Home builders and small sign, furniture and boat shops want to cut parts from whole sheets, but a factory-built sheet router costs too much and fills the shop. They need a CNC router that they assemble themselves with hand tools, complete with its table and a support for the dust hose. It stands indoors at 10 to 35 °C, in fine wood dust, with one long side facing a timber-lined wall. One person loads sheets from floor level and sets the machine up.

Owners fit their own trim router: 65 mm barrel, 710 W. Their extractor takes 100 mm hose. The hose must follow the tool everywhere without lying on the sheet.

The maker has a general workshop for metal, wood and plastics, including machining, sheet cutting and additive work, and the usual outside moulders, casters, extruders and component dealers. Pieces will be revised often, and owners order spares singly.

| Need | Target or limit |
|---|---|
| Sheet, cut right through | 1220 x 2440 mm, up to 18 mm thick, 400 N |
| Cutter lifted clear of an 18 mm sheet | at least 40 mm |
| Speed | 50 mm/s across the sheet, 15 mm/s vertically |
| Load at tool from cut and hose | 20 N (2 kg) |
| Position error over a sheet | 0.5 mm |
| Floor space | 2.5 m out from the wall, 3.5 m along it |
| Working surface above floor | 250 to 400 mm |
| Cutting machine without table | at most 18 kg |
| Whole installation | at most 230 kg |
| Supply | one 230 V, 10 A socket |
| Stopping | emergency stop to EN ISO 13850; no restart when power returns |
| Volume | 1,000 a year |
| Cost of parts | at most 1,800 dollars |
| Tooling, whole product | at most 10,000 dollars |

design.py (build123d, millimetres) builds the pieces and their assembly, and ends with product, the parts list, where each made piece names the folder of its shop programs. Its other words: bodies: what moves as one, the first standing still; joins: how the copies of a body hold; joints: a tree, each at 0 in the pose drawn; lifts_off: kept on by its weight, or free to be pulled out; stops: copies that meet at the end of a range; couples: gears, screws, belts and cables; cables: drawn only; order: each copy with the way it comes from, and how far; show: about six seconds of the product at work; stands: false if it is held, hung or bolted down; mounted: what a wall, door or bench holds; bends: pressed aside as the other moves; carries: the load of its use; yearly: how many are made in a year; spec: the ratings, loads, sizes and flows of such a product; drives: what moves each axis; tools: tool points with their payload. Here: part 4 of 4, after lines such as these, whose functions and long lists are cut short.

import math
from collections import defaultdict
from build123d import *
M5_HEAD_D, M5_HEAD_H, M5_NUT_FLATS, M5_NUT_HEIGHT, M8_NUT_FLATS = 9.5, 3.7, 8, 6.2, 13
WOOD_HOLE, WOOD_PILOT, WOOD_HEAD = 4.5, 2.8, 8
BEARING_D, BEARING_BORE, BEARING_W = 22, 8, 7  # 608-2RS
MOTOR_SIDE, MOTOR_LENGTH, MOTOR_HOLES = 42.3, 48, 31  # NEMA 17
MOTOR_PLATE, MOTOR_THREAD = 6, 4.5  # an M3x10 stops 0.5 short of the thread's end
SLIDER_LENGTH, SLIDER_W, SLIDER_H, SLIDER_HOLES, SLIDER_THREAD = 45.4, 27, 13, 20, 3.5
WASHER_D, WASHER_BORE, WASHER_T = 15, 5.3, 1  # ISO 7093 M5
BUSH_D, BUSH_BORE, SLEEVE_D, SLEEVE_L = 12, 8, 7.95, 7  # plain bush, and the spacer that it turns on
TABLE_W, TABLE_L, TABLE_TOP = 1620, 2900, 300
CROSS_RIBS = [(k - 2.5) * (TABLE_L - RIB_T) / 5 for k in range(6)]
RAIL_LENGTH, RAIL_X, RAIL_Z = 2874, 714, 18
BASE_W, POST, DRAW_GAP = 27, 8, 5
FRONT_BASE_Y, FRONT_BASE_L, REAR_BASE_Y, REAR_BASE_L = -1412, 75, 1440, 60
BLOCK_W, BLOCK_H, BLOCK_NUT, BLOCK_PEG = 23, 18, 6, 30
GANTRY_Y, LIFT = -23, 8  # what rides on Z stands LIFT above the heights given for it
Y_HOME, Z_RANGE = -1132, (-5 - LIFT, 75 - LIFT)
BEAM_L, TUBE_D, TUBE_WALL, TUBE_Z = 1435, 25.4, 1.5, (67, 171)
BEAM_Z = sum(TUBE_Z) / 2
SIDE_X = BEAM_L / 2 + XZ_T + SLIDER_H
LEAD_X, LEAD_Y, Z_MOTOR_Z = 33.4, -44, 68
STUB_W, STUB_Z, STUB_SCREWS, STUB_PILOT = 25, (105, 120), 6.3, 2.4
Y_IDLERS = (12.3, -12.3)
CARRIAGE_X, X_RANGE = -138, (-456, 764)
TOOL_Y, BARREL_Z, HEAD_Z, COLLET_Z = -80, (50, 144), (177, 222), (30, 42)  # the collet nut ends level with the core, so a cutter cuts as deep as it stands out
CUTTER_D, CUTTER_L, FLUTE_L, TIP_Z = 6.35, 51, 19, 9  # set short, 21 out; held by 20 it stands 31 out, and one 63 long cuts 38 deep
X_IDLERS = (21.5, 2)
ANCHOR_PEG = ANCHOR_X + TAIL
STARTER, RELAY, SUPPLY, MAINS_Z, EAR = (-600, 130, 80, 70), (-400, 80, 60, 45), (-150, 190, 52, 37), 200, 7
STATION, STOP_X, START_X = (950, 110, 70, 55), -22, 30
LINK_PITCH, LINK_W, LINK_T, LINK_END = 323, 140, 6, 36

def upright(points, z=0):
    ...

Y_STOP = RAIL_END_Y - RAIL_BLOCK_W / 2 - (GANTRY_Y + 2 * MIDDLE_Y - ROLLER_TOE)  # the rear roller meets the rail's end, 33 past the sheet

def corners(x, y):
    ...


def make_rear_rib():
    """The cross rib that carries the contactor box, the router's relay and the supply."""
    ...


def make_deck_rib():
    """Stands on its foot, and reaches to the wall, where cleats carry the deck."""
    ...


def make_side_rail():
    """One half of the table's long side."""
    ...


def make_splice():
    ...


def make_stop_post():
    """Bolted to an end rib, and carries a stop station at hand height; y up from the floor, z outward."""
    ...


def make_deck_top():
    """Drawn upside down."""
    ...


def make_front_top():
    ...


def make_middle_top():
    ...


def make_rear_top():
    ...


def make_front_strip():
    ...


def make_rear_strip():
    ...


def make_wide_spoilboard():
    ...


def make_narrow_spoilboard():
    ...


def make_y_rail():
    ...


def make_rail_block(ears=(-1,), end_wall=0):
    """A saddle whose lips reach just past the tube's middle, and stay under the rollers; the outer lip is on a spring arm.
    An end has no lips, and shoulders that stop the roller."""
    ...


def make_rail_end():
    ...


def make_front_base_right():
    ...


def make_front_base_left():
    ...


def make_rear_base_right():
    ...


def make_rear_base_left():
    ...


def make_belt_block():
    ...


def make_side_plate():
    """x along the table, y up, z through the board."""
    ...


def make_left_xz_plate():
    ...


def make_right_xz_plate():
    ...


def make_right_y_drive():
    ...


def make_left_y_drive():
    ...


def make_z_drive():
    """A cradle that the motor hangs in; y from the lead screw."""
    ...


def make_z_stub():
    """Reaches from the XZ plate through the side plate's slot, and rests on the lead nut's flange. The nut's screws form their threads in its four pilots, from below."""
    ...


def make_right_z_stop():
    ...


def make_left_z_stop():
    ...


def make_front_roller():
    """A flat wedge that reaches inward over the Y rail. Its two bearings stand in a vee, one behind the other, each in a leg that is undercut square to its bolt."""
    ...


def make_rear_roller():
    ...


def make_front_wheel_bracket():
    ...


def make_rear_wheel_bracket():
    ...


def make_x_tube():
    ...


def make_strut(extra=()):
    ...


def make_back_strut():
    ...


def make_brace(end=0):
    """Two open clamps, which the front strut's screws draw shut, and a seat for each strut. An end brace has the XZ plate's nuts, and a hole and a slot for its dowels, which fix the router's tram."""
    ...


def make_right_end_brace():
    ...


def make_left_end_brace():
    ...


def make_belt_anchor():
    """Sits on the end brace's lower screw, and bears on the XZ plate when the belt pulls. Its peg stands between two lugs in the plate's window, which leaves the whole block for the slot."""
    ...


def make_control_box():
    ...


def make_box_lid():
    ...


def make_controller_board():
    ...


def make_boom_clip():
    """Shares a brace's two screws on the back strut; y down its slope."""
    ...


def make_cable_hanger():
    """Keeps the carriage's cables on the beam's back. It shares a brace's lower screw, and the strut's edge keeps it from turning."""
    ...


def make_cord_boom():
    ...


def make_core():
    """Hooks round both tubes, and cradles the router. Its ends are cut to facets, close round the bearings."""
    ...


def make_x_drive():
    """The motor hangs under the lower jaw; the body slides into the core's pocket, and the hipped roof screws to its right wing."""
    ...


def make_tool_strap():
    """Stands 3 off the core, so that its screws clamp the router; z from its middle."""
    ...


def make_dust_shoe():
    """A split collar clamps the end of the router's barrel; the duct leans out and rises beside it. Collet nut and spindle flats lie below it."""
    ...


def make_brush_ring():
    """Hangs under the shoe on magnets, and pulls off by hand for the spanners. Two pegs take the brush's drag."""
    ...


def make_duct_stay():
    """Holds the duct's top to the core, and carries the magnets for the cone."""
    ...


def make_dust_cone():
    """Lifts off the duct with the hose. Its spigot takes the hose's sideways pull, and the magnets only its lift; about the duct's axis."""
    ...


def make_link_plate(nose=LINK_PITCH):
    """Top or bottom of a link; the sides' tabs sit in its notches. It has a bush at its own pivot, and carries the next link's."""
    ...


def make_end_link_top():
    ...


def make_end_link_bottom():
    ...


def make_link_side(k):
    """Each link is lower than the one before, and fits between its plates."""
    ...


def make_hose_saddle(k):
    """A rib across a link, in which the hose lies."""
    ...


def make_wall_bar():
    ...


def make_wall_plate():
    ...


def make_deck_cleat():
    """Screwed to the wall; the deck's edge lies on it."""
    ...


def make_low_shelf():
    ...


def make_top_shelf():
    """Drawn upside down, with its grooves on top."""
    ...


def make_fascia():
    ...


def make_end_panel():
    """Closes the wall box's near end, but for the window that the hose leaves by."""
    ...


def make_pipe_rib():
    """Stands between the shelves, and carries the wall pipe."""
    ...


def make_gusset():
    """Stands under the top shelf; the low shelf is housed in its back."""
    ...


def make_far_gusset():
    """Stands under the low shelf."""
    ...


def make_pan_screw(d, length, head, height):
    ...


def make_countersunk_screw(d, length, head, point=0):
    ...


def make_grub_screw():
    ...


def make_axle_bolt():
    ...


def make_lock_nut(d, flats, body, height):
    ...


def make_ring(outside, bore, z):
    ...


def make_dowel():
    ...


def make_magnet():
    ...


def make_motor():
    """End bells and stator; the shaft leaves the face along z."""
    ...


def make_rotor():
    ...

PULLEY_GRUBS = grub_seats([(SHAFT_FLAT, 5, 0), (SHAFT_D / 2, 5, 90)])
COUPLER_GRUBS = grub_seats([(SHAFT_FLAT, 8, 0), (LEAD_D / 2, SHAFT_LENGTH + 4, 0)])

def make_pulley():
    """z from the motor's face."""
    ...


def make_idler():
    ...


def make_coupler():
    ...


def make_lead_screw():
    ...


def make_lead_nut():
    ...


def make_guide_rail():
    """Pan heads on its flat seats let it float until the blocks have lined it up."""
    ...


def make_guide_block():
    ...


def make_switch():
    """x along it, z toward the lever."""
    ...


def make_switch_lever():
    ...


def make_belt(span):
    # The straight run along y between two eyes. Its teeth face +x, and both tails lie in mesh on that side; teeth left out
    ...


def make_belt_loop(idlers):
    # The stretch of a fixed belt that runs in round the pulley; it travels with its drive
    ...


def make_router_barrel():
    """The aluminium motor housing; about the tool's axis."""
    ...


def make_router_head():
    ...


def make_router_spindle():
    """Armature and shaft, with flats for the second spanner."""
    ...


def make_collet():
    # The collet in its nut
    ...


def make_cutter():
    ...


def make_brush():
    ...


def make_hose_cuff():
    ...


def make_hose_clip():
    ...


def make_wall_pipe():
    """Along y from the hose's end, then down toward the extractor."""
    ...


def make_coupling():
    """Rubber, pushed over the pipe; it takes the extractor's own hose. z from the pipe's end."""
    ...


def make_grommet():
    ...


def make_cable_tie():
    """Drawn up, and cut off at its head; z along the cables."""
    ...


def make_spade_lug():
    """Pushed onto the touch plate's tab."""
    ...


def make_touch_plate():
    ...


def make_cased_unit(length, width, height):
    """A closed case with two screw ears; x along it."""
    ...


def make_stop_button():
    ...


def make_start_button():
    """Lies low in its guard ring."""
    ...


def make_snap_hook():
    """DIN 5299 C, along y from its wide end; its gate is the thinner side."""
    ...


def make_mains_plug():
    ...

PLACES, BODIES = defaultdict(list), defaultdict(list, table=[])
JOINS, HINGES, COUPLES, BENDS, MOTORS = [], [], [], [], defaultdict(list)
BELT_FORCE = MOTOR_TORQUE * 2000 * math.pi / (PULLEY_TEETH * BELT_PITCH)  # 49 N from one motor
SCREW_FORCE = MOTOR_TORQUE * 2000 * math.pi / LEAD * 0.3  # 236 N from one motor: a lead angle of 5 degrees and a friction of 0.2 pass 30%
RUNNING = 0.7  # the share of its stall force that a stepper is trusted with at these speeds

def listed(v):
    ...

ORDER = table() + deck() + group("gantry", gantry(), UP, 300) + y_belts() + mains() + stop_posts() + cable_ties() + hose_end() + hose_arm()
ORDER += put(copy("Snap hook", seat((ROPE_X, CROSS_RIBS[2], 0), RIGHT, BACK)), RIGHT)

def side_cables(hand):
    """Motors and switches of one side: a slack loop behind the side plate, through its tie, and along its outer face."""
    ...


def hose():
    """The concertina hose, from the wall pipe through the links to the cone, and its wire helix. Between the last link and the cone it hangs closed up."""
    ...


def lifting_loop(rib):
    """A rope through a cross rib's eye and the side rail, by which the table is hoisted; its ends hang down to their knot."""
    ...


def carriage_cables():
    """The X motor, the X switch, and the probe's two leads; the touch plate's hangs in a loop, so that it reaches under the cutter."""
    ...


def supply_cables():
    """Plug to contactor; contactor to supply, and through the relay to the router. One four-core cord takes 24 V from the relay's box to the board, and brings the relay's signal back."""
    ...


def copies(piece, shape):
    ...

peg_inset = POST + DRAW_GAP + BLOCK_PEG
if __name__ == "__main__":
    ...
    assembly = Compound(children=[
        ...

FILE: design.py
        *copies("Side rail", make_side_rail()),  # Side rail
        *copies("Rear rib", make_rear_rib()),  # Rear rib
        *copies("Deck rib", make_deck_rib()),  # Deck rib
        *copies("Deck top", make_deck_top()),  # Deck top
        *copies("Deck cleat", make_deck_cleat()),  # Deck cleat
        *copies("Splice", make_splice()),  # Splice
        *copies("Stop post", make_stop_post()),  # Stop post
        *copies("Front top", make_front_top()),  # Front top
        *copies("Middle top", make_middle_top()),  # Middle top
        *copies("Rear top", make_rear_top()),  # Rear top
        *copies("Front strip", make_front_strip()),  # Front strip
        *copies("Rear strip", make_rear_strip()),  # Rear strip
        *copies("Wide spoilboard", make_wide_spoilboard()),  # Wide spoilboard
        *copies("Narrow spoilboard", make_narrow_spoilboard()),  # Narrow spoilboard
        *copies("Y rail", make_y_rail()),  # Y rail
        *copies("Rail block", make_rail_block()),  # Rail block
        *copies("Rail end", make_rail_end()),  # Rail end
        *copies("Front base right", make_front_base_right()),  # Front base right
        *copies("Front base left", make_front_base_left()),  # Front base left
        *copies("Rear base right", make_rear_base_right()),  # Rear base right
        *copies("Rear base left", make_rear_base_left()),  # Rear base left
        *copies("Belt block", make_belt_block()),  # Belt block
        *copies("Side plate", make_side_plate()),  # Side plate
        *copies("Right XZ plate", make_right_xz_plate()),  # Right XZ plate
        *copies("Left XZ plate", make_left_xz_plate()),  # Left XZ plate
        *copies("Right Y drive", make_right_y_drive()),  # Right Y drive
        *copies("Left Y drive", make_left_y_drive()),  # Left Y drive
        *copies("Z drive", make_z_drive()),  # Z drive
        *copies("Z stub", make_z_stub()),  # Z stub
        *copies("Right Z stop", make_right_z_stop()),  # Right Z stop
        *copies("Left Z stop", make_left_z_stop()),  # Left Z stop
        *copies("Front roller", make_front_roller()),  # Front roller
        *copies("Rear roller", make_rear_roller()),  # Rear roller
        *copies("Front wheel bracket", make_front_wheel_bracket()),  # Front wheel bracket
        *copies("Rear wheel bracket", make_rear_wheel_bracket()),  # Rear wheel bracket
        *copies("X tube", make_x_tube()),  # X tube
        *copies("Brace", make_brace()),  # Brace
        *copies("Right end brace", make_right_end_brace()),  # Right end brace
        *copies("Left end brace", make_left_end_brace()),  # Left end brace
        *copies("Strut", make_strut()),  # Strut
        *copies("Back strut", make_back_strut()),  # Back strut
        *copies("Belt anchor", make_belt_anchor()),  # Belt anchor
        *copies("Control box", make_control_box()),  # Control box
        *copies("Box lid", make_box_lid()),  # Box lid
        *copies("Controller board", make_controller_board()),  # Controller board
        *copies("Boom clip", make_boom_clip()),  # Boom clip
        *copies("Cable hanger", make_cable_hanger()),  # Cable hanger
        *copies("Cord boom", make_cord_boom()),  # Cord boom
        *copies("Core", make_core()),  # Core
        *copies("X drive", make_x_drive()),  # X drive
        *copies("Tool strap", make_tool_strap()),  # Tool strap
        *copies("Dust shoe", make_dust_shoe()),  # Dust shoe
        *copies("Brush ring", make_brush_ring()),  # Brush ring
        *copies("Duct stay", make_duct_stay()),  # Duct stay
        *copies("Dust cone", make_dust_cone()),  # Dust cone
        *copies("Wall bar", make_wall_bar()),  # Wall bar
        *copies("Wall plate", make_wall_plate()),  # Wall plate
        *copies("Top shelf", make_top_shelf()),  # Top shelf
        *copies("Low shelf", make_low_shelf()),  # Low shelf
        *copies("Fascia", make_fascia()),  # Fascia
        *copies("End panel", make_end_panel()),  # End panel
        *copies("Gusset", make_gusset()),  # Gusset
        *copies("Far gusset", make_far_gusset()),  # Far gusset
        *copies("Link plate", make_link_plate()),  # Link plate
        *copies("End link top", make_end_link_top()),  # End link top
        *copies("End link bottom", make_end_link_bottom()),  # End link bottom
        *copies("Link side 1", make_link_side(0)),  # Link side 1
        *copies("Link side 2", make_link_side(1)),  # Link side 2
        *copies("Link side 3", make_link_side(2)),  # Link side 3
        *copies("Link side 4", make_link_side(3)),  # Link side 4
        *copies("Hose saddle 1", make_hose_saddle(0)),  # Hose saddle 1
        *copies("Hose saddle 2", make_hose_saddle(1)),  # Hose saddle 2
        *copies("Hose saddle 3", make_hose_saddle(2)),  # Hose saddle 3
        *copies("Pipe rib", make_pipe_rib()),  # Pipe rib
        *copies("Wall pipe", make_wall_pipe()),  # Wall pipe
        *copies("Coupling", make_coupling()),  # Coupling
        *copies("Pivot bush", make_ring(BUSH_D, BUSH_BORE, (0, LINK_T))),  # Pivot bush
        *copies("Pivot spacer", make_ring(SLEEVE_D, WASHER_BORE, (0, SLEEVE_L))),  # Pivot spacer
        *copies("Snap hook", make_snap_hook()),  # Snap hook
        *copies("Stop station", make_cased_unit(*STATION[1:])),  # Stop station
        *copies("Stop button", make_stop_button()),  # Stop button
        *copies("Start button", make_start_button()),  # Start button
        *copies("Contactor box", make_cased_unit(*STARTER[1:])),  # Contactor box
        *copies("Router relay", make_cased_unit(*RELAY[1:])),  # Router relay
        *copies("Supply", make_cased_unit(*SUPPLY[1:])),  # Supply
        *copies("Mains plug", make_mains_plug()),  # Mains plug
        *copies("Motor", make_motor()),  # Motor
        *copies("Rotor", make_rotor()),  # Rotor
        *copies("Pulley", make_pulley()),  # Pulley
        *copies("Idler", make_idler()),  # Idler
        *copies("Y belt", make_belt(REAR_BASE_Y - FRONT_BASE_Y - 2 * peg_inset)),  # Y belt
        *copies("Y belt loop", make_belt_loop(Y_IDLERS)),  # Y belt loop
        *copies("X belt", make_belt(ANCHOR_PEG + BEAM_L / 2 - DRAW_GAP - BLOCK_PEG)),  # X belt
        *copies("X belt loop", make_belt_loop(X_IDLERS)),  # X belt loop
        *copies("Coupler", make_coupler()),  # Coupler
        *copies("Lead screw", make_lead_screw()),  # Lead screw
        *copies("Lead nut", make_lead_nut()),  # Lead nut
        *copies("Z rail", make_guide_rail()),  # Z rail
        *copies("Z block", make_guide_block()),  # Z block
        *copies("Bearing inner ring", make_ring(12.5, BEARING_BORE, (0, BEARING_W))),  # Bearing inner ring
        *copies("Bearing outer ring", make_ring(BEARING_D, 12.6, (0, BEARING_W))),  # Bearing outer ring
        *copies("Switch", make_switch()),  # Switch
        *copies("Switch lever", make_switch_lever()),  # Switch lever
        *copies("Router barrel", make_router_barrel()),  # Router barrel
        *copies("Router head", make_router_head()),  # Router head
        *copies("Router spindle", make_router_spindle()),  # Router spindle
        *copies("Collet", make_collet()),  # Collet
        *copies("Cutter", make_cutter()),  # Cutter
        *copies("Brush", make_brush()),  # Brush
        *copies("Hose cuff", make_hose_cuff()),  # Hose cuff
        *copies("Hose clip", make_hose_clip()),  # Hose clip
        *copies("Touch plate", make_touch_plate()),  # Touch plate
        *copies("Spade lug", make_spade_lug()),  # Spade lug
        *copies("Grommet", make_grommet()),  # Grommet
        *copies("Cable tie", make_cable_tie()),  # Cable tie
        *copies("Ground magnet", make_magnet()),  # Ground magnet
        *copies("Magnet", make_magnet()),  # Magnet
        *copies("Dowel", make_dowel()),  # Dowel
        *copies("Axle bolt", make_axle_bolt()),  # Axle bolt
        *copies("M8 lock nut", make_lock_nut(8, M8_NUT_FLATS, 6.8, 9.2)),  # M8 lock nut
        *copies("M5 lock nut", make_lock_nut(5, M5_NUT_FLATS, 4.7, M5_NUT_HEIGHT)),  # M5 lock nut
        *copies("M5 washer", make_ring(WASHER_D, WASHER_BORE, (0, WASHER_T))),  # M5 washer
        *copies("M5x20 screw", make_pan_screw(5, 20, M5_HEAD_D, M5_HEAD_H)),  # M5x20 screw
        *copies("M5x25 screw", make_pan_screw(5, 25, M5_HEAD_D, M5_HEAD_H)),  # M5x25 screw
        *copies("M5x30 screw", make_pan_screw(5, 30, M5_HEAD_D, M5_HEAD_H)),  # M5x30 screw
        *copies("M5x35 screw", make_pan_screw(5, 35, M5_HEAD_D, M5_HEAD_H)),  # M5x35 screw
        *copies("M5x30 countersunk screw", make_countersunk_screw(5, 30, 11.2)),  # M5x30 countersunk screw
        *copies("M3x10 screw", make_pan_screw(3, 10, 5.6, 2.4)),  # M3x10 screw
        *copies("M3x8 countersunk screw", make_countersunk_screw(3, 8, 6.72)),  # M3x8 countersunk screw
        *copies("Grub screw", make_grub_screw()),  # Grub screw
        *copies("Switch screw", make_pan_screw(2.5, 12, 4.8, 2.07)),  # Switch screw
        *copies("Tapping screw", make_pan_screw(2.9, 9.5, 5.5, 2.4)),  # Tapping screw
        *copies("Home screw", make_pan_screw(2.9, 9.5, 5.5, 2.4)),  # Home screw
        *copies("Wood screw 3x12", make_pan_screw(3, 12, 5.7, 2.49)),  # Wood screw 3x12
        *copies("Lead nut screw", make_pan_screw(3, 12, 5.7, 2.49)),  # Lead nut screw
        *copies("Wall screw", make_countersunk_screw(4, 50, WOOD_HEAD, 4.8)),  # Wall screw
        *copies("Wood screw 4x12", make_countersunk_screw(4, 12, WOOD_HEAD, 4.8)),  # Wood screw 4x12
        *copies("Wood screw 4x20", make_countersunk_screw(4, 20, WOOD_HEAD, 4.8)),  # Wood screw 4x20
    ])


def made(names, material, finish):
    return {name: {"folder": name.lower().replace(" ", "_"), "material": material, "finish": finish} for name in names}


def bought(name, material, finish, **more):
    return {"bought": name, "material": material, "finish": finish, **more}


def every(piece):
    return [f"{piece}-{k + 1}" for k in range(len(PLACES[piece]))]


def tapped(frames, z, d=3, pitch=0.5):
    return [{"male": False, "d": d, "pitch": pitch, "from": listed(f.offset(z[0]).origin), "to": listed(f.offset(z[1]).origin)} for f in frames]


def drive(joint, force, speed):
    """What an axis's motors give together; at the peak they stall."""
    peak = force * len(MOTORS[joint])
    return {"joint": joint, "by": MOTORS[joint][0], "rated": round(RUNNING * peak), "peak": round(peak), "speed": speed}


def stroke(seconds, x, y, z, arm, turns):
    return {"move": {"X": x, "Y": y, "Z": z, "spindle": 360 * turns, **{f"hose link {k}": a for k, a in enumerate(arm, 1)}}, "seconds": seconds}


STEPPER = "NEMA 17 stepper motor, 48 long, 0.55 N m at 2 A, run at 24 V 0.9 A"
Y_BELT, X_BELT = (f"GT2 timing belt 10 wide, open, cut {length} long" for length in (2920, 1550))
ROUTER = "trim router motor 230 V 710 W, 65 barrel, 10000 to 30000 rpm, double insulated, with collet clamp"
STOP = "control station 230 V: latching mushroom emergency stop switch (normally closed) and start button (normally open), in a closed case with cord grip"
LEAD_SET, GUIDE, SWITCH = "T8 lead screw, single start, lead 2, with brass nut", "MGN12H linear guide, 150 long", "lever microswitch 5 A, normally closed"

product = {
    "name": "CNC router",
    "yearly": 1000,
    "pieces": {
        # Table, deck and hose arm are painted once they are glued; here each piece lists its own paint
        **made(["Cross rib", "Long rib", "Side rail", "Rear rib", "Deck rib", "Deck top", "Deck cleat", "Splice", "Front top", "Middle top", "Rear top", "Front strip", "Rear strip"], "MDF", "#b4b7bb paint"),
        **made(["Wide spoilboard", "Narrow spoilboard"], "MDF", "MDF"),
        **made(["Wall bar", "Wall plate", "Top shelf", "Low shelf", "Fascia", "End panel", "Gusset", "Far gusset", "Link plate", "End link top", "End link bottom", *[f"Link side {k}" for k in (1, 2, 3, 4)],
                "Pipe rib", *[f"Hose saddle {k}" for k in (1, 2, 3)]], "MDF", "#c4bdb8 paint"),
        **made(["Side plate"], "MDF", "black paint"),
        **made(["Strut", "Back strut"], "MDF", "#26252c paint"),
        **made(["Y rail", "X tube"], "stainless steel 304", "stainless steel"),
        **made(["Right XZ plate", "Left XZ plate"], "aluminium 6061-T6", "aluminium"),
        **made(["Cord boom"], "beech", "black paint"),  # wood, as the router's cord is tied to it
        **made(["Stop post"], "beech", "#b4b7bb paint"),
        **made(["Controller board"], "FR4", "green plastic"),
        **made(["Rail block", "Rail end", "Front base right", "Front base left", "Rear base right", "Rear base left", "Belt block", "Right Y drive", "Left Y drive", "Z drive", "Z stub",
                "Right Z stop", "Left Z stop", "Front roller", "Rear roller", "Front wheel bracket", "Rear wheel bracket", "Brace", "Right end brace", "Left end brace", "Belt anchor",
                "Boom clip", "Cable hanger", "Core", "X drive", "Tool strap", "Dust shoe", "Brush ring", "Duct stay", "Dust cone"], "PLA", "#1d1e24 plastic"),
        **made(["Control box", "Box lid"], "PETG", "#1d1e24 plastic"),  # the air inside reaches 57 degrees
        "Motor": bought(STEPPER, "steel", "black paint", grams=290, threads=tapped(upright(corners(MOTOR_HOLES / 2, MOTOR_HOLES / 2)), (0, -MOTOR_THREAD))),
        "Rotor": bought(STEPPER, "steel", "steel", grams=100),
        "Pulley": bought("GT2 pulley, 16 teeth, for 10 mm belt, bore 5", "aluminium", "aluminium", threads=tapped(PULLEY_GRUBS, (0, -3.5))),
        "Idler": bought("smooth idler with ball bearings for 10 mm belt, bore 5", "aluminium", "aluminium"),
        **{name + part: bought(belt, "rubber", "black rubber") for name, belt in (("Y belt", Y_BELT), ("X belt", X_BELT)) for part in ("", " loop")},
        "Coupler": bought("shaft coupler 5 to 8, 19 x 25", "aluminium", "aluminium", threads=tapped(COUPLER_GRUBS, (1.5, -3.5))),
        "Lead screw": bought(LEAD_SET, "stainless steel", "stainless steel"),
        "Lead nut": bought(LEAD_SET, "brass", "brass"),
        "Z rail": bought(GUIDE, "steel", "steel"),
        "Z block": bought(GUIDE, "steel", "steel", grams=54, threads=tapped(upright(corners(SLIDER_HOLES / 2, SLIDER_HOLES / 2), SLIDER_H), (0, -SLIDER_THREAD))),
        "Bearing inner ring": {"bought": "BEARING 608"},
        "Bearing outer ring": {"bought": "BEARING 608"},
        "Switch": bought(SWITCH, "plastic", "black plastic"),
        "Switch lever": bought(SWITCH, "stainless spring steel 301", "stainless steel", flexible=True),
        "Router barrel": bought(ROUTER, "aluminium", "aluminium", grams=800),
        "Router head": bought(ROUTER, "plastic", "#17708a plastic", grams=200),
        "Router spindle": bought(ROUTER, "steel", "steel", grams=400),
        "Collet": bought(ROUTER, "steel", "steel"),
        "Cutter": bought("carbide router cutter 6.35 x 19 x 51, two flutes", "steel", "steel"),
        "Brush": bought("nylon strip brush 22 high", "PA6", "#e6dfd8 plastic", grams=20),
        "Hose cuff": bought("end cuff of the extraction hose: concertina hose 100 with wire helix, 3 m drawn out", "TPE", "#b9b7bc plastic"),
        "Wall pipe": bought("PVC duct pipe 100 with 45 degree bend", "PVC", "#d8d6d2 plastic"),
        "Coupling": bought("push-on hose coupling 100", "rubber", "black rubber", grams=350),
        "Pivot bush": bought("sintered bronze plain bush 8 x 12 x 6", "sintered bronze", "bronze"),
        "Pivot spacer": bought("steel spacer 8 x 5.3 x 7", "steel", "steel"),
        "Hose clip": bought("worm-drive hose clamp 90 to 110", "stainless steel", "stainless steel"),
        "Grommet": bought("rubber grommet with cord grip, 6 in 9.5", "rubber", "black rubber"),
        "Cable tie": bought("nylon cable tie 3.6 wide", "PA6", "black plastic", flexible=True),
        "Spade lug": bought("push-on spade lug 6.3", "brass", "brass"),
        "Ground magnet": {"bought": "MAGNET 6x3"},
        "Touch plate": bought("touch plate 0.5 thick", "stainless steel", "stainless steel"),
        "Snap hook": bought("snap hook DIN 5299 C 8 x 80", "steel", "zinc steel"),
        "Stop station": bought(STOP, "plastic", "yellow plastic", grams=220),
        "Stop button": bought(STOP, "plastic", "red plastic"),
        "Start button": bought(STOP, "plastic", "green plastic"),
        "Contactor box": bought("no-volt release contactor 230 V 10 A, two poles and holding contact, in a closed case with 10 A fuse, earth stud and cord grips", "plastic", "grey plastic", grams=450),
        "Router relay": bought("solid-state relay 230 V 10 A, input 24 V 16 mA, in a closed case with terminals and cord grips", "plastic", "grey plastic", grams=200),
        "Supply": bought("sealed power supply 230 V to 24 V 4.2 A 100 W, 0 V earthed", "plastic", "black plastic", grams=600),
        "Mains plug": bought("earthed mains plug 230 V 10 A", "plastic", "black plastic"),
        "Magnet": {"bought": "MAGNET 6x3"},
        "Axle bolt": {"bought": "ISO4017 M8x40"},
        "M8 lock nut": {"bought": "ISO7040 M8"},
        "M5 lock nut": {"bought": "ISO7040 M5"},
        "M5 washer": bought("large washer 5.3 x 15 x 1", "steel", "zinc steel"),
        "Dowel": {"bought": "ISO2338 5x16"},
        # Every M5 and M8 has a lock nut; the M3 screws and the grub screws are set with thread locker.
        **{f"{size} screw": {"bought": f"ISO7045 {size}"} for size in ("M5x20", "M5x25", "M5x30", "M5x35", "M3x10")},
        **{f"{size} countersunk screw": {"bought": f"ISO10642 {size}"} for size in ("M5x30", "M3x8")},
        "Grub screw": {"bought": "ISO4026 M3x4"},
        "Switch screw": {"bought": "TAPPING 2.5x12"},

        **{name: {"bought": "TAPPING 2.9x9.5"} for name in ("Tapping screw", "Home screw")},
        **{name: {"bought": "TAPPING 3x12"} for name in ("Wood screw 3x12", "Lead nut screw")},
        **{f"Wood screw {size}": {"bought": f"WOOD {size}"} for size in ("4x12", "4x20")},
        "Wall screw": {"bought": "WOOD 4x50"},
    },
    "bodies": BODIES,  # the two side assemblies, which only the beam ties together, are one body, and so each pair of motors has one joint
    "joins": JOINS,
    "joints": [
        {"name": "Y", "type": "slide", "on": "table", "moves": "gantry", "at": [RAIL_X, GANTRY_Y, TABLE_TOP + RAIL_Z], "axis": [0, 1, 0], "range": (Y_HOME, Y_STOP), "lifts_off": True},  # once its belts are let go
        {"name": "Z", "type": "slide", "on": "gantry", "moves": "beam", "at": [SIDE_X + LEAD_X, GANTRY_Y + LEAD_Y, TABLE_TOP + LIFT + STUB_Z[0]], "axis": [0, 0, 1], "range": Z_RANGE},  # no brake: without power its screws hold it; the lowest 12 are for a cutter set shorter
        {"name": "X", "type": "slide", "on": "beam", "moves": "carriage", "at": [CARRIAGE_X, GANTRY_Y, TABLE_TOP + LIFT + BEAM_Z], "axis": [1, 0, 0], "range": X_RANGE},
        *HINGES,
    ],
    "stops": [{"joint": "Y", "at": Y_STOP, "between": pair} for pair in (["Rear roller-1", "Rail end-1"], ["Rear wheel bracket-1", "Rear base left-1"])],
    "couples": COUPLES,
    "bends": BENDS,
    "drives": [
        drive("X", BELT_FORCE, 50), drive("Y", BELT_FORCE, 50), drive("Z", SCREW_FORCE, 15),
        {"joint": "spindle", "by": ["Router barrel-1", "Router spindle-1"], "rated": 0.15, "peak": 0.4, "speed": 30000 * 6},
    ],
    "tools": [{"on": "Cutter-1", "at": [CARRIAGE_X, GANTRY_Y + TOOL_Y, TABLE_TOP + LIFT + TIP_Z], "payload_kg": 2}],  # the router is drawn; this is the cut's force and the hose's weight
    # Rails: 230 V 4 A from the plug, through the contactor's fuse and two poles, to the supply, and through the relay to the router (3.1 A);
    #   24 V 4.2 A from the supply, through the relay's box, along the boom and through the braces, to the board's terminal and 3 A fuse;
    #   9 V and 3.3 V on the board, for the controller and the drivers' logic.
    # Both stop buttons lie in series in the contactor's coil circuit; after them come the two start buttons and the holding contact, in parallel.
    #   A four-core cord of 6 goes to each station. A stop or a power cut takes the
    #   power from the router and all five motors, and only a start button brings it back. The board reads its 24 V, and halts the job when that fails.
    # Router: the board's relay output, by two cores of the 24 V cord. It is off until a job turns it on, and drops on a reset or a blown fuse.
    # Earth: from the plug to the contactor box's stud, and on to the supply, its 0 V and the hose's helix.
    # Motors X, Y left, Y right, Z left, Z right: one plug-in TMC2209 driver with heat sink each, 0.9 A rms a phase, by a four-core cable of 4.
    # Switches X, Y left, Y right, Z left, Z right, normally closed: one input each, by a two-core cable of 2.5.
    # Touch plate and its ground magnet: the probe input, by the red leads.
    # The hose's 73 hanging turns open to their pitch of 16, or 1170 in all; the farthest corner asks 980. It and its wire helix are listed as two cables
    "cables": [*side_cables(1), *side_cables(-1), *carriage_cables(), *supply_cables(), *hose(), *[lifting_loop(y) for y in CROSS_RIBS[2:4]]],
    "stands": False,  # the wall holds the hose arm and the deck
    "mounted": [
        "Wall bar-1", "Wall plate-1", *every("Deck cleat"), *every("Wall screw"),
        *every("Cross rib"), "Rear rib-1",  # not fastened: the table stands free on these
    ],
    "order": ORDER,
    "show": [
        stroke(0.3, 0, 0, 60, (0, 0, 0, 0), 1),
        stroke(0.7, -200, -480, 60, (-12, -10, -6, -5), 3),
        stroke(0.4, -200, -480, -0.8, (-12, -10, -6, -5), 5),
        stroke(0.6, 80, -480, -0.8, (28, -47, -4, -25), 7),
        stroke(0.7, 330, 100, -0.8, (53, -47, -5, -26), 9),
        stroke(0.5, 330, 500, -0.8, (68, -44, -6, -25), 11),
        stroke(0.5, 80, 850, -0.8, (58, -12, -9, -10), 13),
        stroke(0.6, -200, 850, -0.8, (28, 14, 11, 6), 15),
        stroke(0.8, -200, -480, -0.8, (-12, -10, -6, -5), 17),
        stroke(0.3, -200, -480, 60, (-12, -10, -6, -5), 18),
        stroke(0.6, 0, 0, 0, (0, 0, 0, 0), 19),
    ],
    "carries": [{"on": ["Wide spoilboard-1", "Wide spoilboard-2"], "newtons": 400}],  # a full sheet of 18 mm MDF
    "spec": {"grams": 192000, "volts": 230, "watts": 810},
}
